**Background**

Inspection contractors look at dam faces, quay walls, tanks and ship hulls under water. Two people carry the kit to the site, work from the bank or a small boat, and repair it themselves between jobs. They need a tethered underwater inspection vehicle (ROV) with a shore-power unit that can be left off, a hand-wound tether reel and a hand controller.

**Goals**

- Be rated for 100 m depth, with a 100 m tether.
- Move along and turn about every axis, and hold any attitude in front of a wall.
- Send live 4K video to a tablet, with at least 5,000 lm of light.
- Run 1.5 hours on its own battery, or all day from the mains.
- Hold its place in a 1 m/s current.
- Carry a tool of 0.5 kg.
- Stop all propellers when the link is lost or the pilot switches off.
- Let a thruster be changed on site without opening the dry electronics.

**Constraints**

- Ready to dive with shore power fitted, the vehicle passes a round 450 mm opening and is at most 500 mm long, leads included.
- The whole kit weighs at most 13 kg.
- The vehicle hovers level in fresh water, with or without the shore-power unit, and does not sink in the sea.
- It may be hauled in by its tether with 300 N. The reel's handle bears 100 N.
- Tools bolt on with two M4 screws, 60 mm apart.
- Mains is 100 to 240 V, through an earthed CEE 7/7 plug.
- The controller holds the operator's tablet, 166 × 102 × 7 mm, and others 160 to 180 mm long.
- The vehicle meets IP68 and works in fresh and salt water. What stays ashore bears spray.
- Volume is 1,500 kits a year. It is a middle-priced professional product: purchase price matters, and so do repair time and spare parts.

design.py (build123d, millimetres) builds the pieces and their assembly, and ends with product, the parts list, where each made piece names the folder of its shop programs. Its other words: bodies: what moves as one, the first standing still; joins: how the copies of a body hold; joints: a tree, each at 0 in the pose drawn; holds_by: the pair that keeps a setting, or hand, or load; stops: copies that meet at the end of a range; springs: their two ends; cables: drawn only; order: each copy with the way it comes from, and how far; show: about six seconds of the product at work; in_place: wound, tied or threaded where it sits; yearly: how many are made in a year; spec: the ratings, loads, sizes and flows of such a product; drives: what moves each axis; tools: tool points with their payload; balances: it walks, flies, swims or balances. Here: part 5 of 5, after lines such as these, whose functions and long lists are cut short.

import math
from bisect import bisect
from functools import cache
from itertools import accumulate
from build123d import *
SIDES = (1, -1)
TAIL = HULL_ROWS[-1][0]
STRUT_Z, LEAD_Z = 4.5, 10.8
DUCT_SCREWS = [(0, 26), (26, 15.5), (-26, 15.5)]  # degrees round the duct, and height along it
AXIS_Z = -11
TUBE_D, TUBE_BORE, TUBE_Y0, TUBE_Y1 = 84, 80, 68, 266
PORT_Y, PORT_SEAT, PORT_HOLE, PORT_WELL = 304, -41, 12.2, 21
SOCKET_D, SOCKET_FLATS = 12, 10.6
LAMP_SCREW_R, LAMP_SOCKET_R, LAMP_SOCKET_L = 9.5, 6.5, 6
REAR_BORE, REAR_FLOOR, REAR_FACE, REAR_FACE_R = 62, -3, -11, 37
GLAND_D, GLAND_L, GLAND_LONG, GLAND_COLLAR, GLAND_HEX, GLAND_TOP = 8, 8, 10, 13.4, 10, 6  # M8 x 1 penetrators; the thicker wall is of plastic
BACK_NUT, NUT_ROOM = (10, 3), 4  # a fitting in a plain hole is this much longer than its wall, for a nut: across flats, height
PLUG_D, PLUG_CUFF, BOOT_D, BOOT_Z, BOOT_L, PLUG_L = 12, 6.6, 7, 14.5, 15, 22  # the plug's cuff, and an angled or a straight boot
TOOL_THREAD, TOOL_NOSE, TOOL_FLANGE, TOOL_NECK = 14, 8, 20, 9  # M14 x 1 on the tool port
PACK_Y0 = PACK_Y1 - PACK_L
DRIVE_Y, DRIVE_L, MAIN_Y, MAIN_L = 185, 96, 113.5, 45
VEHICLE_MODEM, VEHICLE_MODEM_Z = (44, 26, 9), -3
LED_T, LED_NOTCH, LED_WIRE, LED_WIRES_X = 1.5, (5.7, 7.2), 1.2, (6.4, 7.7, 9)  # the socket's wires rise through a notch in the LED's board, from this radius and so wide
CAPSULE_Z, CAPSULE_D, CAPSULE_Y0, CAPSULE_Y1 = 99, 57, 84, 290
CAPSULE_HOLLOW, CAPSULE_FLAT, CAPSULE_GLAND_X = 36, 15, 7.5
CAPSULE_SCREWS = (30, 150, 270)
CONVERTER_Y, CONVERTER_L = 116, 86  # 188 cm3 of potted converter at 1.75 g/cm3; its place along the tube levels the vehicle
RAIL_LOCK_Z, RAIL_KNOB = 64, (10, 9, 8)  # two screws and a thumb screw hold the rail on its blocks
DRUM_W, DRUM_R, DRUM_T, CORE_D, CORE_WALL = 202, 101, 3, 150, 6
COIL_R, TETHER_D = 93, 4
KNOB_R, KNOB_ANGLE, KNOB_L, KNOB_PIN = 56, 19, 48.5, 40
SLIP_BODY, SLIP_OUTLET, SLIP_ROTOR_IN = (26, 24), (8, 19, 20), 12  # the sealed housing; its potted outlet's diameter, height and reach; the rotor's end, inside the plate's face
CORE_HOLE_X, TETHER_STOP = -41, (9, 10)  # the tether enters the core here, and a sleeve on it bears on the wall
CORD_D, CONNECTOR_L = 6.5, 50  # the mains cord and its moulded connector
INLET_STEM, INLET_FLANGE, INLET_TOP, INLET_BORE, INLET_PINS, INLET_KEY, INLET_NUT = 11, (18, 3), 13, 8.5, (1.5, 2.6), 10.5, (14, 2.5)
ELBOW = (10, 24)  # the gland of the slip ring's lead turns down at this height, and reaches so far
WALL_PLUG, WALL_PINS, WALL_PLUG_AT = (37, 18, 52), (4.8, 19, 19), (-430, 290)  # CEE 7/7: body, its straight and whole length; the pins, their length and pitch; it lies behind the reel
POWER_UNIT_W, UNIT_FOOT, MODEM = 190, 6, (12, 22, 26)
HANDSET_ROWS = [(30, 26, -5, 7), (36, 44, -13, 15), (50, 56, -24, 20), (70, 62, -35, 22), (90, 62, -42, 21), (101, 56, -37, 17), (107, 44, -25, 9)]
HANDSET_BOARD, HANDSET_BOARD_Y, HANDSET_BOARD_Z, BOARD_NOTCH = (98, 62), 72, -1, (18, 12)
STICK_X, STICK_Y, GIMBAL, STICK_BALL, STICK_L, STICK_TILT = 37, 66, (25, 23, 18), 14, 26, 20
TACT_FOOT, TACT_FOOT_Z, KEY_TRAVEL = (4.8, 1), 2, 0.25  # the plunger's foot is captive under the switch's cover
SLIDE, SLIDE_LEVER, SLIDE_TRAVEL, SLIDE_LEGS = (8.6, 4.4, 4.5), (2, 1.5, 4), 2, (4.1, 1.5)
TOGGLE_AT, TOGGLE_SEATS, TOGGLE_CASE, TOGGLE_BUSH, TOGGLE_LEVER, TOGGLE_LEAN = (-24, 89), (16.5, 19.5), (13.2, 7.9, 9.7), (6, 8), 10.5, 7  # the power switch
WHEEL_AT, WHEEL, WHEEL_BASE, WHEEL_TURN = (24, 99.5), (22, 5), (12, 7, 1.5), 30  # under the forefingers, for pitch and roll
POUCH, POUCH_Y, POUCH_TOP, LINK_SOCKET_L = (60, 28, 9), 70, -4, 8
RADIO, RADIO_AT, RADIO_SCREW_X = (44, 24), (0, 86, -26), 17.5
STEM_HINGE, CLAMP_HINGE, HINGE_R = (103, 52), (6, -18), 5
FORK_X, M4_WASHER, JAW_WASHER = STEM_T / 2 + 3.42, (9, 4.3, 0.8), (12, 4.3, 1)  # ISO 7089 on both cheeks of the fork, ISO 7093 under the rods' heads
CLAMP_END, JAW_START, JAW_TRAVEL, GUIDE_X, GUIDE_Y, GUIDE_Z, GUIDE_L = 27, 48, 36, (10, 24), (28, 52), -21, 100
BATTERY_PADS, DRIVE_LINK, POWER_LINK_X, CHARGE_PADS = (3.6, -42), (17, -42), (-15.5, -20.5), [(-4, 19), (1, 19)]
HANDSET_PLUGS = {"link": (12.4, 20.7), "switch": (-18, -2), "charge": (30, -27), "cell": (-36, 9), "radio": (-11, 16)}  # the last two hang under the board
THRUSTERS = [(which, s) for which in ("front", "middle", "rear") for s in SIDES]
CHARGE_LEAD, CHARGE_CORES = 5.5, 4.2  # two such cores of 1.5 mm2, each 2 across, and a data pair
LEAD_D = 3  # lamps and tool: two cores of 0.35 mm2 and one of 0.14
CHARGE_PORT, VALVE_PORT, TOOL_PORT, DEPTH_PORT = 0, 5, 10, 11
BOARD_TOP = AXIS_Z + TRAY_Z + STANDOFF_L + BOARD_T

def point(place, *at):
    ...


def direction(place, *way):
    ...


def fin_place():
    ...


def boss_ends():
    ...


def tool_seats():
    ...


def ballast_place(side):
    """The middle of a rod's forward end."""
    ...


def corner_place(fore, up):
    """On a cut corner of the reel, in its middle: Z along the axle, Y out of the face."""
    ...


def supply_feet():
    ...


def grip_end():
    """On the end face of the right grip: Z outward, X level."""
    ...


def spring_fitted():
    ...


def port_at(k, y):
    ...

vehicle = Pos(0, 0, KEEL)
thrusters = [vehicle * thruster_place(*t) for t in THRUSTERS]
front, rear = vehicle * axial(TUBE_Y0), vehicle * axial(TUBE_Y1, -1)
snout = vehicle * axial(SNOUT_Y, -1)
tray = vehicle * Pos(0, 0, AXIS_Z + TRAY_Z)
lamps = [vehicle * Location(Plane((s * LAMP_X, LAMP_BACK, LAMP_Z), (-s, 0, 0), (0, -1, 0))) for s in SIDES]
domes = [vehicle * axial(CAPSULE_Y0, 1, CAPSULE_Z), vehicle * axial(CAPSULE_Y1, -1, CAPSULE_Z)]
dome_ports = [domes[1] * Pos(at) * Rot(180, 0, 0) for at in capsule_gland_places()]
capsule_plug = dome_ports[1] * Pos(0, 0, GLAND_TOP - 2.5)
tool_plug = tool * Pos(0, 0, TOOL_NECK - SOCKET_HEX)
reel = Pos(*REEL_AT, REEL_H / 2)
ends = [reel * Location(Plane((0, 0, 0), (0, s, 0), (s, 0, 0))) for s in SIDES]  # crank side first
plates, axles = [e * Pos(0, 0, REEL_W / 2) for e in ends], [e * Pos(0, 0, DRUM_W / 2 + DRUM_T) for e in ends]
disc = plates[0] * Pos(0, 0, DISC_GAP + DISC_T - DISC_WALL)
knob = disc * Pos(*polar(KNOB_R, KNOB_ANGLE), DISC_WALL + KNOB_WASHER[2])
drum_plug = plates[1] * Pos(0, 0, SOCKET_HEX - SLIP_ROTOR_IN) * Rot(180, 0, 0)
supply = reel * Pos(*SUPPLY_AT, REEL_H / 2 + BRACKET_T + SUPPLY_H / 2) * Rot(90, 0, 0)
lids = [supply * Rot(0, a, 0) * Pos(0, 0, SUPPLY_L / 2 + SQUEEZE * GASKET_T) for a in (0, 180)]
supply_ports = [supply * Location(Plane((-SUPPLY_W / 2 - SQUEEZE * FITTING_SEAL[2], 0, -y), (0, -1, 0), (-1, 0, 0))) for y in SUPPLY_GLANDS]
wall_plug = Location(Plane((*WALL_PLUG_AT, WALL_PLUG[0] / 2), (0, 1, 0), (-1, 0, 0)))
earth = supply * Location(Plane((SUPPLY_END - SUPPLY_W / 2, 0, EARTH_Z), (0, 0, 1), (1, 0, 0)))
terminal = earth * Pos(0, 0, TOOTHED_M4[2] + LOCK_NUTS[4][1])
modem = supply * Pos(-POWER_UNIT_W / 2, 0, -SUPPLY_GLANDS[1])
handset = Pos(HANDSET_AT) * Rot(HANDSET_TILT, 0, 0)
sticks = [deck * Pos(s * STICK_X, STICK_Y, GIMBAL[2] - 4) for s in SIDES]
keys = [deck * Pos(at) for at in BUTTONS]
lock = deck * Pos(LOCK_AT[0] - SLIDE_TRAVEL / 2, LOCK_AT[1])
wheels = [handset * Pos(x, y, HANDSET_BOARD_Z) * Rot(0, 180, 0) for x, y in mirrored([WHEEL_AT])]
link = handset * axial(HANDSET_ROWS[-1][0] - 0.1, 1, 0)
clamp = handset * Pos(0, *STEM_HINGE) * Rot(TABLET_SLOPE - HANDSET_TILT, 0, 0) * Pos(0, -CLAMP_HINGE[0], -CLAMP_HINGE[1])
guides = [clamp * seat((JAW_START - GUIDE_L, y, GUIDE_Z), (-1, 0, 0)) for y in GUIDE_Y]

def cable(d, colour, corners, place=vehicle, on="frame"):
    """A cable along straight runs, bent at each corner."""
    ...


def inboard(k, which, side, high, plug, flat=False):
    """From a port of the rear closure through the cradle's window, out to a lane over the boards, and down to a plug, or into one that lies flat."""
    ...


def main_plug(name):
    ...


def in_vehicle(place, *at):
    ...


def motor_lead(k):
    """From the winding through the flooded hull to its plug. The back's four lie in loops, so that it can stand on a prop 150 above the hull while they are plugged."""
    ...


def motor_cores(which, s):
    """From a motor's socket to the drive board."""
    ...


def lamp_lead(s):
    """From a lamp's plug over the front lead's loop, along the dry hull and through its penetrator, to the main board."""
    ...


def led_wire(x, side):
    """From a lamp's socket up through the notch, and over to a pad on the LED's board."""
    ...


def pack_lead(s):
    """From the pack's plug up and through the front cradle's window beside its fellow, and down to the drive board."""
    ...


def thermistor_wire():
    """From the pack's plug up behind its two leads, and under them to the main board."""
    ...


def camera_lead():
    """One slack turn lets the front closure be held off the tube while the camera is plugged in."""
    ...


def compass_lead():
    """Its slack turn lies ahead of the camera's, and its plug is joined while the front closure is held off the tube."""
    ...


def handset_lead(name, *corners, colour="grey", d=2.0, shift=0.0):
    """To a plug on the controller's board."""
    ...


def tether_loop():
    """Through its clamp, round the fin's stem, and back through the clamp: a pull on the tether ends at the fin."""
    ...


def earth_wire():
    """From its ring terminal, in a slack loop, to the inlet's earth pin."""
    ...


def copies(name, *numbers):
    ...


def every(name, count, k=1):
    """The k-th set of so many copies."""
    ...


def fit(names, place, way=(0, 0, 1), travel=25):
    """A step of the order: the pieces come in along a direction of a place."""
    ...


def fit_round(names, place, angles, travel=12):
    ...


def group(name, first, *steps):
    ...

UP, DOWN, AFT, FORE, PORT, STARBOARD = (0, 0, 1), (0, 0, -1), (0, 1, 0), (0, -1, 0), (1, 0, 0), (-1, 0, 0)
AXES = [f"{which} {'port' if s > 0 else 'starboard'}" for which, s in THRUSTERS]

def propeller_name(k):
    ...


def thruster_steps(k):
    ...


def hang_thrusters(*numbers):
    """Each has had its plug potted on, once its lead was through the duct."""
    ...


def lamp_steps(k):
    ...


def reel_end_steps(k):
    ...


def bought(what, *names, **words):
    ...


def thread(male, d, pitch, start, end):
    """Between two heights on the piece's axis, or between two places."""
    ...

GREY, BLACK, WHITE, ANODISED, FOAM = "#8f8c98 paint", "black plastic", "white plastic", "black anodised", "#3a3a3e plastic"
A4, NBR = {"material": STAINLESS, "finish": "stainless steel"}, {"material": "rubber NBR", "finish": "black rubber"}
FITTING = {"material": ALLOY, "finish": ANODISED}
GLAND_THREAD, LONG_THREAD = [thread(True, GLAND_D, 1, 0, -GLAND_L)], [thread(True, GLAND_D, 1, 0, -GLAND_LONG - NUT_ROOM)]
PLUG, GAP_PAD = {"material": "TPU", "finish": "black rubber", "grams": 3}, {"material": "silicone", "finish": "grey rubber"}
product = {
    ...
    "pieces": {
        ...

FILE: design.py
        **bought("rubber sealing washer 12 x 17 x 1.5", "Fitting seal", **NBR), **bought("rubber sealing washer 4 x 9 x 1", "Screw seal", **NBR),
        **bought("round spacer 6 x 3.2 x 10", "Cradle spacer", material="aluminium", finish="aluminium"),
        **bought("knurled thumb screw M3 x 8 with a plastic head", "Rail knob", finish=BLACK, grams=1.5, threads=[thread(True, 3, 0.5, 0, -RAIL_KNOB[2])]),
        **bought("bare ring terminal 2.5 mm2, M4", "Earth terminal", material="copper, tinned", finish="tin", grams=1.2),
        **bought("cable stop sleeve for 4 mm cable, crimped", "Tether stop", material="aluminium", finish="aluminium", grams=1.4),
        **bought("duplex screw clamp for two 4 mm cables, rubber lined, holds 500 N", "Loop clamp", **A4, grams=7),
        **bought("INSERT M3x4", "Duct insert"), **bought("INSERT M4x6", "Tool insert"), **bought("STANDOFF M3x6", "Standoff"), **bought("wave spring washer for bearing 6203, 39.6 x 33.2 x 0.5, 70 N", "Drag washer", material="stainless steel 301", finish="stainless steel", flexible=True),
        **bought("ORING 77x2", "Hull O-ring", **NBR), **bought("ORING 50x2", "Capsule O-ring", **NBR), **bought("ORING 8x1.5", "Penetrator O-ring", **NBR),
        **bought("ORING 16x1.5", "Card cap O-ring", **NBR), **bought("ORING 14x1.5", "Port cap O-ring", **NBR),
        **bought("ORING 25x1.5", "Lamp O-ring", **NBR), **bought("O-ring 34 x 1.5, laid in a long groove", "Window seal", **NBR),
        **bought("toughened glass 50 x 25 x 4", "Window glass", material="glass", finish="clear"), **bought("toughened glass disc 25 x 3", "Lamp glass", material="glass", finish="clear"),
        **bought("COB LED lamp 3000 lm 5500 K, 9 V 25 W, on an aluminium board with a wire notch and a 100k thermistor", "Lamp LED", material="aluminium", finish="#f4e9a0 plastic", grams=2),
        **bought("LED reflector 22 mm, 120 degrees", "Lamp reflector", material="aluminium", finish="chrome", grams=1),
        **bought("4K camera module 1/2.3 inch, 166 degree lens, with video processor, card slot and Ethernet, 5 V 4 W", "Camera", finish=BLACK, grams=60),
        **bought("three-axis compass module LIS3MDL, 16 x 10 x 3, 3.3 V I2C, with a lead and a keyed in-line plug", "Compass", finish=BLACK, grams=1),

        **bought("potted cable penetrator M8 x 1 for 3 mm cable", "Penetrator", **FITTING, threads=GLAND_THREAD), **bought("potted cable penetrator M8 x 1 for 5.5 mm cable", "Tether penetrator", **FITTING, threads=GLAND_THREAD),
        **bought("potted cable penetrator M8 x 1 x 14 for 5.5 mm cable", "Capsule penetrator", **FITTING, threads=LONG_THREAD),
        **bought("underwater bulkhead socket M8 x 1 x 12 with a locating pin, for a push-on plug, keyed, 3 poles, 12 V 12 A, with wires", "Motor socket", **FITTING, threads=[thread(True, GLAND_D, 1, 0, -GLAND_L - NUT_ROOM)]),
        **bought("underwater bulkhead socket M8 x 1 x 6, for a push-on plug, keyed, 3 poles, 12 V 12 A, with wires", "Lamp socket", **FITTING, threads=[thread(True, GLAND_D, 1, 0, -LAMP_SOCKET_L)]),
        **bought("panel nut M8 x 1, 10 x 3", "Socket nut", material="brass", finish="chrome", threads=[thread(False, GLAND_D, 1, 0, BACK_NUT[1])]),
        **bought("underwater push-on plug, keyed, 3 poles, 12 V 12 A, angled", "Angled plug", **PLUG), **bought("underwater push-on plug, keyed, 3 poles, 12 V 12 A, straight", "Straight plug", **PLUG),
        **bought("underwater push-on plug IP68, keyed, 2 poles, 500 V 2 A, potted on its cable", "Drum plug", **PLUG),
        **bought("underwater bulkhead socket M8 x 1 x 14 with a locating pin, for an M12 plug, 4 poles, 500 V 12 A", "Capsule socket", **FITTING,
                 threads=[*LONG_THREAD, thread(True, SOCKET_D, 1, GLAND_TOP, GLAND_TOP + 7.5)]),
        **bought("pressure relief valve M8 x 1, opens at 0.7 bar, with a vacuum test port", "Test plug", **FITTING, threads=GLAND_THREAD), **bought("depth and temperature sensor 30 bar, M8 x 1, I2C", "Depth sensor", **A4, threads=GLAND_THREAD),
        **bought("lithium-ion battery pack 3S3P 21700, 10.8 V 14.4 Ah, with protection board, 50 A fuse, thermistor and XT60I socket", "Battery pack", finish="#2f6fb5 plastic", grams=690),
        **bought("battery plug XT60I, angled, keyed, 2 poles 60 A and a signal pin, with wires", "Pack plug", material="PA66", finish="#e8b820 plastic", grams=5),
        **bought("thermal gap pad 20 x 64 x 4.5, 3 W/mK", "Thermal pad", **GAP_PAD, grams=15.5),
        **bought("thermal gap pad 10 x 110 x 1.5, 3 W/mK, adhesive on one face and with a slip film on the other", "Flank pad", **GAP_PAD, grams=4.5),
        **bought("thermal gap pad 10 x 110 x 0.8, 3 W/mK, insulating, adhesive on one face and with a slip film on the other", "Pack pad", **GAP_PAD, grams=2.4),
        **bought("thermal gap pad 40 x 66 x 1, 3 W/mK, adhesive on one face and with a slip film on the other", "Heat pad", **GAP_PAD, grams=7),
        **bought("power-line modem module 200 Mbit/s with Ethernet and UART, 5 V 2 W", "Vehicle modem", finish=BLACK, grams=14),
        **bought("underwater panel socket M12, 4 poles, 500 V 12 A", "Tether socket", **A4, grams=18, threads=[thread(True, SOCKET_D, 1, 2.5, 10)]),
        **bought("underwater cable plug M12, 4 poles, 500 V 12 A", "Plug ring", **A4, grams=8, threads=[thread(False, SOCKET_D, 1, 2.5, 10)]),
        **bought("underwater cable plug M12, 4 poles, 500 V 12 A", "Plug boot", material="TPU", finish="black rubber", grams=8),
        **bought("panel socket M12, 4 poles, 60 V 4 A", "Link socket", **A4, grams=14, threads=[thread(True, SOCKET_D, 1, 2.5, 10)]),
        **bought("underwater tool socket M12 x 1, 3 poles, 12 V 3 A", "Tool port", **A4, grams=16,
                 threads=[thread(True, 12, 1, 0, TOOL_NECK), thread(True, TOOL_THREAD, 1, -3, -3 - TOOL_NOSE)]),
        **bought("potted DC-DC charger 400 V to 12.6 V, 150 W, constant current 12 A then constant voltage, passes the power-line signal", "Converter", finish=BLACK, grams=330),
        **bought("tether cable 4 mm, two cores and aramid, 100 m", "Tether", material="TPU", finish="#d8cf1c plastic", grams=1300),
        **bought("sealed slip ring 26 mm, IP67, 2 ways, 500 V 2 A, with a potted lead and an underwater socket on its rotor", "Slip ring stator", finish=BLACK, grams=40),
        **bought("sealed slip ring 26 mm, IP67, 2 ways, 500 V 2 A, with a potted lead and an underwater socket on its rotor", "Slip ring rotor", finish=BLACK, grams=10),
        **bought("isolating power supply 100-240 V to 400 V DC, 200 W, cooled through its baseplate up to 85 C, with fuse, earth-fault trip, load detection and remote on", "Power unit", finish="aluminium", grams=800,
                 threads=[thread(False, 4, 0.7, (x, y, 0), (x, y, 10)) for x, y in supply_feet()]),
        **bought("potted power-line coupler, isolating, 400 V, with a 5 V 0.5 A output and a bypass relay", "Tether modem", finish=BLACK, grams=14),
        **bought("male panel inlet M12 S-coded with a locating pin, 3 poles, 250 V 4 A", "Mains inlet", finish=BLACK, grams=14, threads=[thread(True, 12, 1, 0, -INLET_STEM), thread(True, 12, 1, INLET_FLANGE[1], INLET_TOP)]),
        **bought("panel nut M12 x 1, 14 x 2.5", "Inlet nut", material="brass", finish="chrome", threads=[thread(False, 12, 1, 0, INLET_NUT[1])]),
        **bought("female connector M12 S-coded, 3 poles, 250 V 4 A, moulded on its cord", "Mains connector", finish="black rubber", grams=14, threads=[thread(False, 12, 1, INLET_FLANGE[1] + 1, INLET_TOP)]),
        **bought("mains plug CEE 7/7 with earth, 250 V 16 A, moulded on its cord", "Mains plug", finish="black rubber", grams=45),
        **bought("cable gland M12 x 1 for 4 to 5 mm", "Supply gland", finish=BLACK, grams=6, threads=[thread(True, 12, 1, 0, -8)]),
        **bought("swivel elbow cable gland M12 x 1 for 4 to 5 mm", "Elbow gland", finish=BLACK, grams=9, threads=[thread(True, 12, 1, 0, -8)]),
        **bought("lithium pouch cell 3.7 V 1800 mAh with protection and thermistor", "Controller cell", finish="aluminium", grams=34),
        **bought("two-axis Hall joystick 3.3 V, self-centring, IP65", "Gimbal", finish=BLACK, grams=16), **bought("two-axis Hall joystick 3.3 V, self-centring, IP65", "Stick", finish="aluminium", grams=4),
        **bought("joystick's panel gasket, closed-cell sponge 2 mm", "Gimbal seal", material="rubber EPDM", finish="black rubber", grams=0.2),
        **bought("sealed tact switch 6 x 6 x 13, 12 V 50 mA", "Button", finish=BLACK, grams=0.4), **bought("sealed tact switch 6 x 6 x 13, 12 V 50 mA", "Button plunger", finish=BLACK, grams=0.12),
        **bought("sealed slide switch 8.6 x 4.4, upright, 12 V 0.1 A", "Lock switch", finish=BLACK, grams=0.4),
        **bought("sealed slide switch 8.6 x 4.4, upright, 12 V 0.1 A", "Lock lever", finish=BLACK, grams=0.03),
        **bought("toggle switch M6, on-off, 28 V 3 A", "Power switch", finish="chrome", grams=4.5, threads=[thread(True, TOGGLE_BUSH[0], 0.75, 0, TOGGLE_BUSH[1])]),
        **bought("panel nut M6 x 0.75, 8 x 2", "Switch nut", material="brass", finish="chrome", threads=[thread(False, TOGGLE_BUSH[0], 0.75, 0, 2)]),
        **bought("thumbwheel potentiometer 22 mm, 10k, self-centring", "Wheel base", "Finger wheel", finish=BLACK, grams=1.5),
        **bought("USB-C panel socket with a rubber cap and wires, 5 V 2 A", "Charge socket", finish="light grey plastic", grams=3),
        **bought("power-line modem and Wi-Fi router module, 200 Mbit/s, with UART, 3.3 to 5 V 1.5 W", "Radio module", finish="aluminium", grams=10),
        **bought("7 inch tablet", "Tablet", finish="#23264a plastic", grams=280, prop=True),
    },
    "bodies": {
        "frame": ["Lower shell-1"],
        **{f"{name} rotor": [*(f"{part}-{k}" for part in ("Propeller shaft", "Rotor", "Rotor set screw", "Shaft clip", "Drive pin", "Propeller nut")), propeller_name(k), *every("Bearing inner ring", 2, k)] for k, name in enumerate(AXES, 1)},
        "drum": ["Drum core-1", "Tether-1", "Crank axle-1", "Idle axle-1", "Crank disc-1", "Knob screw-1", "Knob washer-1", "Knob nut-1", "Tether stop-1", "Slip ring rotor-1", "Drum plug-1", *every("Drum flange", 2), *every("Tie bar", 4), *every("Drum screw", 8), *every("Disc screw", 4)],
        "knob": ["Crank knob-1"],
        "right stick": ["Stick-1"],
        "left stick": ["Stick-2"],
        "right wheel": ["Finger wheel-1"],
        "left wheel": ["Finger wheel-2"],
        "lock": ["Lock lever-1", "Lock slider-1"],
        **{f"key {k}": [f"Button plunger-{k}", f"Key cap-{k}"] for k in (1, 2, 3)},
        "clamp": ["Clamp cradle-1", "Hinge screw-1", "Hinge nut-1", *every("Hinge washer", 2), "Jaw pad-2", "Tablet-1"],
        "jaw": ["Clamp jaw-1", "Jaw pad-1", *every("Jaw rod", 2), *every("Jaw washer", 2), *every("Jaw nut", 2)],
    },
    # No liquid threadlocker is used on or beside plastic: it cracks PC-ABS and ABS. Screws with a nylon patch go in dry, and those whose heads or washers bear on plastic
    # are tightened to 15 MPa and no more: 0.09 N m (M2.5), 0.15 (M3), 0.35 (M4) and 0.6 (the fin's, on washers) over the patch's own torque.
    # Medium threadlocker is only for metal in metal, and cures before the unit meets a moulding: the rotors' set screws, the bezel's screws, the rear closure's and the lamps' fittings.
    # The capsule's and the inlet's nuts and the lids' screws go on dry, as does the earth stud; the caps, the plugs, the rail's locks and the lamps' rings get silicone grease.
    "joins": [
        # The loop's clamp and the tether's stop grip only cables, and so have no join
        *([part, f"{on}-{k}", how] for k in range(1, 7) for name, count, on, how in (("Duct insert", len(DUCT_SCREWS), "Duct", "press"), ("Bearing outer ring", 2, "Motor base", "press"), ("Bearing inner ring", 2, "Propeller shaft", "press"),
                                                                                  ("Drive pin", 1, "Propeller shaft", "press"), ("Stator", 1, "Motor base", "glue")) for part in every(name, count, k)),
        *([name, "Tray-1", "press"] for name in every("Standoff", 8)),
        *([name, "Lower shell-1", "press"] for name in every("Tool insert", 2)),
        *([f"Lamp LED-{k}", f"Lamp body-{k}", "glue"] for k in (1, 2)),
        *([name, "Tray-1", "glue"] for name in [*every("Thermal pad", 2), *every("Flank pad", 2), *every("Pack pad", 2)]),
        *([plug, socket, "snap"] for plug, socket in zip([*every("Angled plug", 4), *every("Straight plug", 5), "Drum plug-1"], [*every("Motor socket", 6), "Tool port-1", *every("Lamp socket", 2), "Slip ring rotor-1"])),
        ["Pack plug-1", "Battery pack-1", "press"],
        *([part, on, "glue"] for k in (1, 2, 3) for part, on in ((f"Heat bar-{k}", "Power unit-1"), (f"Heat pad-{k}", f"Heat bar-{k}"))),  # the bars with heat-conducting adhesive
        ["Drum flange-1", "Drum core-1", "glue"],  # takes the crank's torque into the core; the other flange comes off for a new tether
        *([name, "Controller board-1", "solder"] for name in [*every("Gimbal", 2), *every("Button", 3), "Lock switch-1", *every("Wheel base", 2)]),
        *([f"Key cap-{k}", f"Button plunger-{k}", "press"] for k in (1, 2, 3)), ["Lock slider-1", "Lock lever-1", "press"],
        *([f"{part} foam-1", "Lower shell-1", "glue"] for part in ("Port", "Starboard", "Stern")), ["Tail foam-1", "Upper shell-1", "glue"], ["Nose foam-1", "Nose fairing-1", "glue"],
        *([f"Cone foam-{k}", f"Tail cone-{k}", "glue"] for k in range(1, len(THRUSTERS) + 1)),
        ["Top foam-1", "Upper shell-1", "glue"],  # with tape on its lands, which peels off when a thruster is changed
        ["Ballast rod-1", "Port foam-1", "glue"], ["Ballast rod-2", "Starboard foam-1", "glue"],  # with polyurethane, against the forward end of the bed
        ["Converter-1", "Capsule tube-1", "glue"], ["Tether modem-1", "Power unit-1", "glue"], ["Vehicle modem-1", "Battery cradle-2", "glue"], ["Controller cell-1", "Controller bottom-1", "glue"],
        ["Compass-1", "Front closure-1", "glue"], ["Jaw pad-1", "Clamp jaw-1", "glue"], ["Jaw pad-2", "Clamp cradle-1", "glue"],
        ["Tablet-1", "Clamp cradle-1", "rests"],  # it stands on the two feet, and the sprung jaw also grips it with 14 N
    ],
    "joints": [
        *({"name": name, "type": "hinge", "on": "frame", "moves": f"{name} rotor", "at": t.position, "axis": direction(t, *UP)} for name, t in zip(AXES, thrusters)),
        {"name": "reel", "type": "hinge", "on": "frame", "moves": "drum", "at": reel.position, "axis": PORT, "holds_by": ["Drag washer-1", "Crank axle-1"]},
        {"name": "knob", "type": "hinge", "on": "drum", "moves": "knob", "at": knob.position, "axis": PORT},
        *({"name": name, "type": "ball", "on": "frame", "moves": name, "at": p.position, "axis": direction(p, *UP), "range": [-STICK_TILT, STICK_TILT], "holds_by": [f"Gimbal-{k}", f"Stick-{k}"]}
          for k, (name, p) in enumerate(zip(("right stick", "left stick"), sticks), 1)),
        *({"name": name, "type": "hinge", "on": "frame", "moves": name, "at": p.position, "axis": direction(p, *UP), "range": [-WHEEL_TURN, WHEEL_TURN], "holds_by": [f"Wheel base-{k}", f"Finger wheel-{k}"]}
          for k, (name, p) in enumerate(zip(("right wheel", "left wheel"), wheels), 1)),
        {"name": "lock", "type": "slide", "on": "frame", "moves": "lock", "at": lock.position, "axis": PORT, "range": [0, SLIDE_TRAVEL], "holds_by": ["Lock switch-1", "Lock lever-1"]},
        *({"name": f"key {k}", "type": "slide", "on": "frame", "moves": f"key {k}", "at": p.position, "axis": direction(p, *DOWN), "range": [0, KEY_TRAVEL], "holds_by": [f"Button-{k}", f"Button plunger-{k}"]}
          for k, p in enumerate(keys, 1)),
        {"name": "tablet tilt", "type": "hinge", "on": "frame", "moves": "clamp", "at": point(handset, 0, *STEM_HINGE), "axis": PORT, "range": [-30, 30], "holds_by": ["Clamp cradle-1", "Clamp stem-1"]},
        {"name": "jaw", "type": "slide", "on": "clamp", "moves": "jaw", "at": guides[0].position, "axis": PORT, "range": [0, JAW_TRAVEL]},
    ],
    "stops": [{"joint": "jaw", "at": 0, "between": ["Jaw pad-1", "Tablet-1"]}, {"joint": "jaw", "at": JAW_TRAVEL, "between": ["Jaw washer-1", "Clamp cradle-1"]},
              *({"joint": "lock", "at": at, "between": ["Lock lever-1", "Lock switch-1"]} for at in (0, SLIDE_TRAVEL)),
              *({"joint": f"key {k}", "at": at, "between": [f"Button plunger-{k}", f"Button-{k}"]} for k in (1, 2, 3) for at in (0, KEY_TRAVEL))],
    "springs": [{"copy": f"Jaw spring-{k}", "from": ["jaw", point(g, 0, 0, -JAW_WASHER[2])], "to": ["clamp", point(g, 0, 0, -JAW_WASHER[2] - spring_fitted())]} for k, g in enumerate(guides, 1)],
    # Direct drives, cooled by the water that passes through them: each gives about 25 N ahead at 4250 rpm. The reel is cranked by hand.
    "drives": [{"joint": name, "by": [f"Stator-{k}", f"Rotor-{k}"], "rated": 0.12, "peak": 0.22, "speed": 4500 * 6} for k, name in enumerate(AXES, 1)],
    "tools": [{"on": "Tool insert-1", "at": point(vehicle, *tool_seats()[0]), "payload_kg": 0.5}],  # a gripper's mass in air, an estimate
    "balances": True,  # it swims
    # Rails
    #   mains 100-240 V, 2.5 A: plug -> cord -> inlet -> power unit (fused, isolating, earth-fault trip); the inlet's earth pin -> a stud of its own in the case
    #   tether 400 V DC, 0.5 A, raised only while the controller is on and the power unit senses the converter: power unit -> sealed slip ring -> potted plug in the axle -> tether -> plug -> converter in the capsule
    #   charge 12.6 V, limited to 12 A: converter -> tail plug -> tether socket -> fuse, ideal diode, switch and shunt on the main board -> link -> drive board -> pack
    #     the diode keeps the pack off the socket; the switch is open unless shore power is there, the cells are between 0 and 45 C and the pack is not full; the pack carries the peaks
    #     a resistor across the switch wakes a pack whose protection has opened
    #   pack 10.8 V, 50 A fuse in the pack, by a keyed plug: the six bridges, and by the link the main board
    #   gate supply 10.8 V, 0.3 A: a switch on the main board -> link -> the six bridges' drivers
    #   5 V, 2 A and 3.3 V, 0.5 A: converters on the main board, fed by the pack or by shore power; they run only while the controller puts its 3 V on the tether's pair, or shore power is on
    #   controller 3.3 V, 0.5 A, through its power switch: from its cell, or 5 V from the link (0.5 A) or the charging socket; only the socket charges the cell
    # Loads
    #   six motors, 11 A peak each, never more than 36 A in all: a three-phase bridge each on the drive board, a three-core lead with a keyed plug; no brakes, no encoders (sensorless, by a shunt)
    #   two lamps, 2.8 A each: a constant-current converter each on the main board, which the lamp's thermistor turns off at 75 C; a three-core lead with a keyed plug
    #   camera, 5 V 0.8 A; modem, 5 V 0.4 A; depth sensor and compass, 3.3 V I2C; the pack's thermistor; tool port, 10.8 V 3 A, switched and fused, with a servo line: plugs on the main board
    # camera (Ethernet) and main board (UART) -> vehicle's modem -> the tether's pair -> coupler in the supply -> link -> radio module -> Wi-Fi -> tablet
    #   without the capsule, the tether plugs into the tail and the vehicle runs on its pack; the supply then needs no mains
    #   stop: the lock switch, a lost link or a hung program ends the heartbeat that holds the gate supply on; the power switch takes the 3 V off the pair, which also drops the 400 V,
    #     and so stops all with no program: the pack cannot hold the vehicle awake through the charge line
    # Each line is one cable with all its cores. The wires of the sockets and of the pack's plug are soldered to the drive board; the link of 5 m and the mains cord are drawn short
    "cables": [
        *(motor_lead(k) for k in range(len(THRUSTERS))),
        *(motor_cores(*t) for t in THRUSTERS),
        *(lamp_lead(s) for s in SIDES),
        *(cable(LED_WIRE, colour, led_wire(x, s), p) for p in lamps for x, s, colour in zip(LED_WIRES_X, (1, -1, 1), ("grey", "red", "black"))),
        cable(CHARGE_LEAD, "black", [(0, TAIL - 12, 0), (0, 352, 0), port_at(CHARGE_PORT, 318), port_at(CHARGE_PORT, TUBE_Y1 - REAR_FACE)]),
        cable(CHARGE_CORES, "black", [port_at(CHARGE_PORT, TUBE_Y1 - REAR_FACE), *inboard(CHARGE_PORT, "charge", 1, (0, 23), (0, MAIN_Y + CHARGE_PADS[0][1]))]),
        cable(LEAD_D, "black", [in_vehicle(tool_plug, 0, 0, PLUG_L), (0, PORT_Y, -4.8), (0, 332, -4.8), (-22, 332, -4.8), (-14, 304, -4.8), port_at(TOOL_PORT, 288),
                                *inboard(TOOL_PORT, "tool", 1, (-15.5, 14), main_plug("tool"))]),
        cable(2, "grey", [port_at(DEPTH_PORT, TUBE_Y1 - REAR_FLOOR), *inboard(DEPTH_PORT, "depth", 1, (15.5, 14), main_plug("depth"))]),
        cable(2, "grey", camera_lead()),
        cable(2, "grey", compass_lead()),
        cable(2, "grey", [(main_plug("modem")[0], PACK_Y0 - 8.5, z) for z in (AXIS_Z + VEHICLE_MODEM_Z + VEHICLE_MODEM[1] / 2, 11.3)] + [(*main_plug("modem"), z) for z in (11.3, BOARD_TOP)]),
        *(cable(2, colour, [(x, y, BOARD_TOP + up) for y, up in zip([DRIVE_Y + DRIVE_LINK[1]] * 2 + [main_plug("link")[1]] * 2, (0, 6.5, 6.5, 0))]) for x, colour in zip((DRIVE_LINK[0], *POWER_LINK_X), ("grey", "red", "black"))),
        *(cable(LEAD_D, colour, pack_lead(s)) for s, colour in zip(SIDES, ("red", "black"))),
        cable(1.5, "grey", thermistor_wire()),
        cable(CHARGE_CORES, "black", [(CAPSULE_GLAND_X, CONVERTER_Y + CONVERTER_L, CAPSULE_Z), in_vehicle(dome_ports[0], 0, 0, 0)]),
        cable(CHARGE_LEAD, "black", [in_vehicle(dome_ports[0], 0, 0, 0), (CAPSULE_GLAND_X, 365, CAPSULE_Z), (4, 442, 45), (0, 442, 0), (0, TAIL + 45, 0)]),
        cable(2, "grey", [(-CAPSULE_GLAND_X, CONVERTER_Y + CONVERTER_L, CAPSULE_Z), in_vehicle(dome_ports[1], 0, 0, -GLAND_LONG - NUT_ROOM)]),
        cable(TETHER_D, "#d8cf1c", [in_vehicle(capsule_plug, 0, 0, 45), (-CAPSULE_GLAND_X, 406, CAPSULE_Z), *tether_loop(), (-14, 428, 30), (-130, 400, 10), (-270, 270, 84), (-290, 145, 138)]),
        cable(TETHER_D, "#d8cf1c", [(CORE_HOLE_X, 0, CORE_D / 2), (CORE_HOLE_X, 0, 35), (-5, 0, 35), (-5, 0, 0), tuple(point(reel.inverse() * drum_plug, 0, 0, PLUG_L))], reel, "drum"),
        cable(TETHER_D, "black", [*(point(plates[1], 0, SLIP_OUTLET[2] + up, SLIP_OUTLET[1]) for up in (0, 20)), *(point(supply_ports[2], ELBOW[1] + down, 0, ELBOW[0]) for down in (20, 0))], Location()),
        cable(TETHER_D, "black", [(0, 0, -8), (0, 0, -26.2)], supply_ports[2]),
        cable(1.5, "black", [(-MODEM[0] / 2, 0, MODEM[2] / 2), (-MODEM[0] / 2, 0, MODEM[2] / 2 + 7), (0, 0, MODEM[2] / 2 + 7)], modem),
        cable(CORD_D, "black", [*(point(supply_ports[0], 0, 0, CONNECTOR_L + z) for z in (0, 20)), (-585, 120, 3.3), (-585, WALL_PLUG_AT[1], 3.3), *(point(wall_plug, 0, 0, WALL_PLUG[2] + z) for z in (25, 0))], Location()),
        cable(5, "black", [(0, 0, -INLET_STEM), (0, 0, -26.2)], supply_ports[0]),
        cable(1.8, "#7db52a", earth_wire(), terminal),
        cable(TETHER_D, "#d8cf1c", [point(modem, -MODEM[0], 0, 0), point(supply_ports[1], 0, 0, 54), (-546, 40, 2.1), (-480, -30, 2.1), (-340, -30, 2.1), *(point(link, 0, 0, z) for z in (66, 45))], Location()),
        handset_lead("link", *((0, y, z) for y, z in ((HANDSET_ROWS[-1][0] - LINK_SOCKET_L - 0.1, 0), (92.7, 0), (92.7, 12.4)))),
        handset_lead("charge", *(tuple(point(grip_end(), 0, 0, z)) for z in (-7, -22)), (47, 42, 7)),
        handset_lead("switch", (TOGGLE_AT[0] + TOGGLE_CASE[0] / 2, TOGGLE_AT[1], 9), (-9, TOGGLE_AT[1], 9), d=1.5),
        handset_lead("radio", (8, 92, RADIO_AT[2] + 6), (8, 92, -11)),
        *(handset_lead("cell", (-POUCH[0] / 2, HANDSET_BOARD_Y + HANDSET_PLUGS["cell"][1] + s, POUCH_TOP - POUCH[2] / 2), colour=colour, d=1.5, shift=s) for s, colour in zip(SIDES, ("red", "black"))),
    ],
    "order": [
        *(step for k in range(1, 7) for step in thruster_steps(k)),
        lamp_steps(1), lamp_steps(2),
        group("nose", "Nose fairing-1", fit(["@lamp 1"], vehicle, FORE, 50), fit(["@lamp 2"], vehicle, FORE, 50), fit(every("Lamp screw", 4), vehicle, AFT, 8), fit("Nose foam-1", vehicle, AFT, 75)),
        group("front closure", "Front closure-1", fit("Window seal-1", snout), fit("Window glass-1", snout), fit("Window bezel-1", snout), fit(every("Bezel screw", 4), snout, UP, 10),
              fit("Compass-1", front, UP, 60), fit("Camera-1", front, UP, 80), fit(every("Camera screw", 2), front, UP, 60), fit(every("Hull O-ring", 2), front)),
        group("tray", "Tray-1", fit(every("Standoff", 8), tray, DOWN, 8), fit(every("Thermal pad", 2), tray), fit(every("Pack pad", 2), tray, DOWN), fit("Flank pad-1", tray, PORT), fit("Flank pad-2", tray, STARBOARD)),
        group("front cradle", "Battery cradle-2", fit("Vehicle modem-1", vehicle, FORE)),
        # The boards are wired dead, through the tray's slot. Then the pack slides in under the tray; its plug goes on last, at the tube's mouth
        group("dry hull", "Rear closure-1", fit(every("Penetrator O-ring", 12), rear, DOWN, 5), fit([*every("Motor socket", 6), *every("Penetrator", 3), "Tether penetrator-1", "Test plug-1", "Depth sensor-1"], rear, DOWN, 14),
              fit(every("Socket nut", 6), rear), fit(every("Hull O-ring", 2, 2), rear), fit(every("Cradle spacer", 2), rear), fit("Battery cradle-1", rear), fit(every("Cradle screw", 2), rear, UP, 20),
              fit("@tray", vehicle, UP, 40), fit(every("Tray screw", 2, 2), tray, UP, 8), fit(["Drive board-1", "Main board-1"], tray), fit(every("Board screw", 8), tray, UP, 8),
              fit("Battery pack-1", rear, UP, 150), fit("@front cradle", rear), fit(every("Tray screw", 2), tray, UP, 8), fit("Pressure tube-1", rear, UP, 200), fit("Pack plug-1", rear, UP, 10), fit("@front closure", front, DOWN, 30),
              *(fit(copies(name, *numbers), vehicle, way, 20) for name in ("Hull lug", "Closure screw") for numbers, way in (((1, 3), PORT), ((2, 4), STARBOARD)))),
        group("capsule nose", "Capsule nose-1", fit("Capsule O-ring-1", domes[0]), *fit_round(every("Capsule plug", 2), domes[0], (90, 270))),
        group("capsule tail", "Capsule tail-1", fit("Capsule O-ring-2", domes[1]), fit(copies("Penetrator O-ring", 13, 14), domes[1], DOWN, 5), fit(["Capsule penetrator-1", "Capsule socket-1"], domes[1], DOWN, 22),
              fit(copies("Socket nut", 7, 8), domes[1], UP, 35), *fit_round(every("Capsule plug", 2, 2), domes[1], (90, 270))),
        group("capsule", "Capsule tube-1", fit("Converter-1", domes[0], DOWN, 200), fit("@capsule nose", domes[0], DOWN), fit("@capsule tail", domes[1], DOWN),
              *(step for k in (1, 2) for step in fit_round(every("Dome screw", 2, k), domes[k - 1], CAPSULE_SCREWS)), fit("Capsule rail-1", vehicle, DOWN), fit(every("Capsule screw", 2), vehicle, DOWN, 35)),
        group("back", "Upper shell-1", fit("Tail fin-1", vehicle), *(fit(every(name, 2), fin_place(), DOWN, 14) for name in ("Fin washer", "Fin screw")), fit(every("Rail block", 2), vehicle), fit(every("Rail screw", 4), vehicle, DOWN),
              *hang_thrusters(1, 2, 3, 4), fit("Tail foam-1", vehicle, DOWN, 50), fit("Top foam-1", vehicle, DOWN, 80)),
        *(group(f"keel {k}", f"{side} foam-1", fit(f"Ballast rod-{k}", ballast_place(s), DOWN, 20)) for k, (s, side) in enumerate(zip(SIDES, ("Port", "Starboard")), 1)),
        # The front and middle thrusters' plugs are pushed on with a fingertip while the back stands on a prop above the hull; their loops are laid in as it comes down
        group("vehicle", "Lower shell-1", fit(every("Tool insert", 2), vehicle, DOWN, 8), *hang_thrusters(5, 6), fit("Tool port-1", vehicle, DOWN, 35), fit("Tool port nut-1", vehicle),
              fit("Port cap O-ring-1", vehicle, DOWN), fit("Port cap-1", vehicle, DOWN), fit(["@keel 1"], vehicle, UP, 70), fit(["@keel 2"], vehicle, UP, 70), fit("Stern foam-1", vehicle, UP, 50),
              fit("@dry hull", vehicle, UP, 80), fit(every("Lug screw", 4), vehicle), fit("Card cap O-ring-1", vehicle, DOWN), fit("Card cap-1", vehicle, DOWN, 30),
              fit("Tether socket-1", vehicle), fit("@nose", vehicle, FORE, 90), fit("Straight plug-3", vehicle, UP, 8), fit([*copies("Straight plug", 1, 2, 4, 5), *every("Angled plug", 4)], vehicle, AFT, 6),
              fit("@back", vehicle, UP, 120), fit(every("Shell screw", len(boss_ends())), vehicle, DOWN, 75),
              fit("@capsule", vehicle), fit("Rail lock screw-1", vehicle, STARBOARD, 10), fit(["Rail lock screw-2", "Rail knob-1"], vehicle, PORT, 10),
              *(fit([f"Plug ring-{k}", f"Plug boot-{k}"], vehicle, AFT, 10) for k in (1, 2)), fit("Loop clamp-1", vehicle, AFT)),
        *(group(f"side plate {k}", f"Side plate-{k}", fit(f"Reel bush-{k}", plates[k - 1], DOWN)) for k in (1, 2)),
        group("crank", "Crank disc-1", fit("Knob washer-1", disc), fit("Crank knob-1", disc), fit("Knob screw-1", disc, UP, 65), fit("Knob nut-1", disc, DOWN, 12)),
        group("power unit", "Power unit-1", fit("Tether modem-1", supply, STARBOARD, 15), *(fit(every(name, count), reel, DOWN, 8) for name, count in (("Heat bar", 3), ("Heat pad", 3), ("Screw seal", 4)))),
        group("supply", "Supply case-1", fit(every("Fitting seal", 3), supply, STARBOARD, 5), fit(["Mains inlet-1", "Supply gland-1", "Elbow gland-1"], supply, STARBOARD, 15), fit("Inlet nut-1", supply, PORT, 8),
              fit("Screw seal-5", earth, DOWN, 5), fit("Earth screw-1", earth, DOWN, 22), *(fit(name, earth, UP, 15) for name in ("Earth washer-1", "Stud nut-1", "Earth terminal-1", "Earth nut-1")),
              fit("@power unit", supply, DOWN, 120), fit("Supply bracket-1", reel, DOWN),
              fit(every("Supply screw", 4), reel, DOWN, 15), *(fit(names, lids[k - 1], UP, 12) for k in (1, 2) for names in (f"Lid gasket-{k}", f"Supply lid-{k}", f"Lid washer-{k}", every("Lid screw", 12, k)))),
        # While the drum is still open the tether's inner end is led in, stopped and given its plug, which is left hanging out of the idle axle.
        # There it is plugged to the slip ring, which then pushes it and its slack back into the drum
        {"group": "slip ring", "steps": [{"put": ["Slip ring stator-1", "Slip ring rotor-1"]}, fit("Drum plug-1", ends[1], DOWN, 8)]},

        group("reel", "Drum core-1", fit("Tether stop-1", reel, DOWN, 15), fit("Drum flange-1", ends[0]), fit(every("Tie bar", 4), ends[1], UP, 210), fit("Crank axle-1", ends[0]), fit(every("Drum screw", 4), ends[0]),
              fit("Drum flange-2", ends[1]), fit("Idle axle-1", ends[1]), fit(every("Drum screw", 4, 2), ends[1]), {"put": ["Tether-1"], "in_place": "wound"}, *reel_end_steps(1),
              fit([*every("Top bar", 2), *every("Foot bar", 2), *every("Guide rod", 4)], ends[1], UP, 250), fit(every("Bar screw", 8) + every("Rod screw", 4), ends[0], UP, 30),
              *reel_end_steps(2), fit(every("Bar screw", 8, 2) + every("Rod screw", 4, 2), ends[1], UP, 30), fit("@slip ring", ends[1], UP, 40), fit(every("Slip ring screw", 3), ends[1]),
              fit("@crank", ends[0]), fit(every("Disc screw", 4), ends[0]), fit("@supply", reel, UP, 50), *(fit(every("Bracket screw", 4, k), corner_place(f, 1), AFT, 8) for k, f in enumerate(SIDES, 1))),
        group("controller board", "Controller board-1", *(fit([f"Gimbal-{k}", f"Stick-{k}"], handset) for k in (1, 2)), fit(every("Gimbal seal", 2), handset, UP, 35),
              *(fit([f"Button-{k}", f"Button plunger-{k}"], handset) for k in (1, 2, 3)), fit(every("Key cap", 3), handset),
              fit(["Lock switch-1", "Lock lever-1"], handset), fit("Lock slider-1", handset), *(fit([f"Wheel base-{k}", f"Finger wheel-{k}"], handset, DOWN) for k in (1, 2))),
        group("controller top", "Controller top-1", fit("Clamp stem-1", handset), fit(every("Stem screw", 2), handset, DOWN), fit("Power switch-1", handset, DOWN, 30), fit("Switch nut-1", handset)),
        group("tablet clamp", "Clamp cradle-1", fit("Jaw pad-2", clamp), fit(every("Jaw spring", 2), clamp, DOWN), fit(every("Jaw washer", 2), clamp, DOWN), fit(every("Jaw rod", 2), clamp, STARBOARD, 110),
              fit("Clamp jaw-1", clamp, PORT), fit(every("Jaw nut", 2), clamp, PORT, 8), fit("Jaw pad-1", clamp)),
        group("controller", "Controller bottom-1", fit("Radio module-1", handset, UP, 40), fit(every("Radio screw", 2), handset, UP, 40), fit("Controller cell-1", handset), fit("@controller board", handset),
              fit(["Link socket-1", "Charge socket-1"], handset), fit("@controller top", handset, UP, 60), fit(every("Controller screw", 6), handset, DOWN, 50),
              fit("@tablet clamp", handset, UP, 40), fit("Hinge washer-1", handset, PORT, 8), fit("Hinge screw-1", handset, PORT, 30), fit("Hinge washer-2", handset, STARBOARD, 10),
              fit("Hinge nut-1", handset, STARBOARD, 10), fit("Tablet-1", clamp), fit(["Plug ring-3", "Plug boot-3"], link, UP, 10)),
        {"put": ["@vehicle"]}, fit("@reel", reel, UP, 300), fit("@controller", reel, UP, 300), fit("Mains connector-1", supply_ports[0], UP, 12), fit("Mains plug-1", reel, UP, 40),
    ],
    "show": [
        {"move": {"reel": 540, "knob": -540}, "seconds": 1.5},
        {"move": {"lock": SLIDE_TRAVEL}, "seconds": 0.3},
        {"move": {"key 3": KEY_TRAVEL}, "seconds": 0.15},
        {"move": {"key 3": 0}, "seconds": 0.15},
        {"light": True, "seconds": 0.3},
        {"move": {"left stick.tilt": 15, "left wheel": 20, **{name: -1080 * s for name, (which, s) in zip(AXES, THRUSTERS) if which != "middle"}}, "seconds": 1.5},
        {"move": {"left stick.tilt": 0, "left wheel": 0, "right stick.tilt": 18, "reel": 1080, **{name: -2880 * s for name, (which, s) in zip(AXES, THRUSTERS)}}, "seconds": 2.5, "steady": True},
    ],
    # Volts, IP number and hours are the vehicle's; reel, supply and controller only bear spray
    "spec": {"grams": 4600 + 900 + 5700 + 700, "volts": 10.8, "ip": 68, "run_hours": 1.5,
             "loads": [{"on": "Tail fin-1", "newtons": 300, "way": AFT, "at": point(vehicle * fin_place(), 0, 0, 14)},
                       {"on": "Crank knob-1", "newtons": 100, "way": DOWN, "at": point(knob, 0, 0, KNOB_L / 2)},
                       *({"on": f"Duct-{k}", "newtons": 25, "way": direction(thrusters[k - 1], *DOWN), "at": point(thrusters[k - 1], 0, 0, STRUT_Z)} for k in (1, 5))]},
}
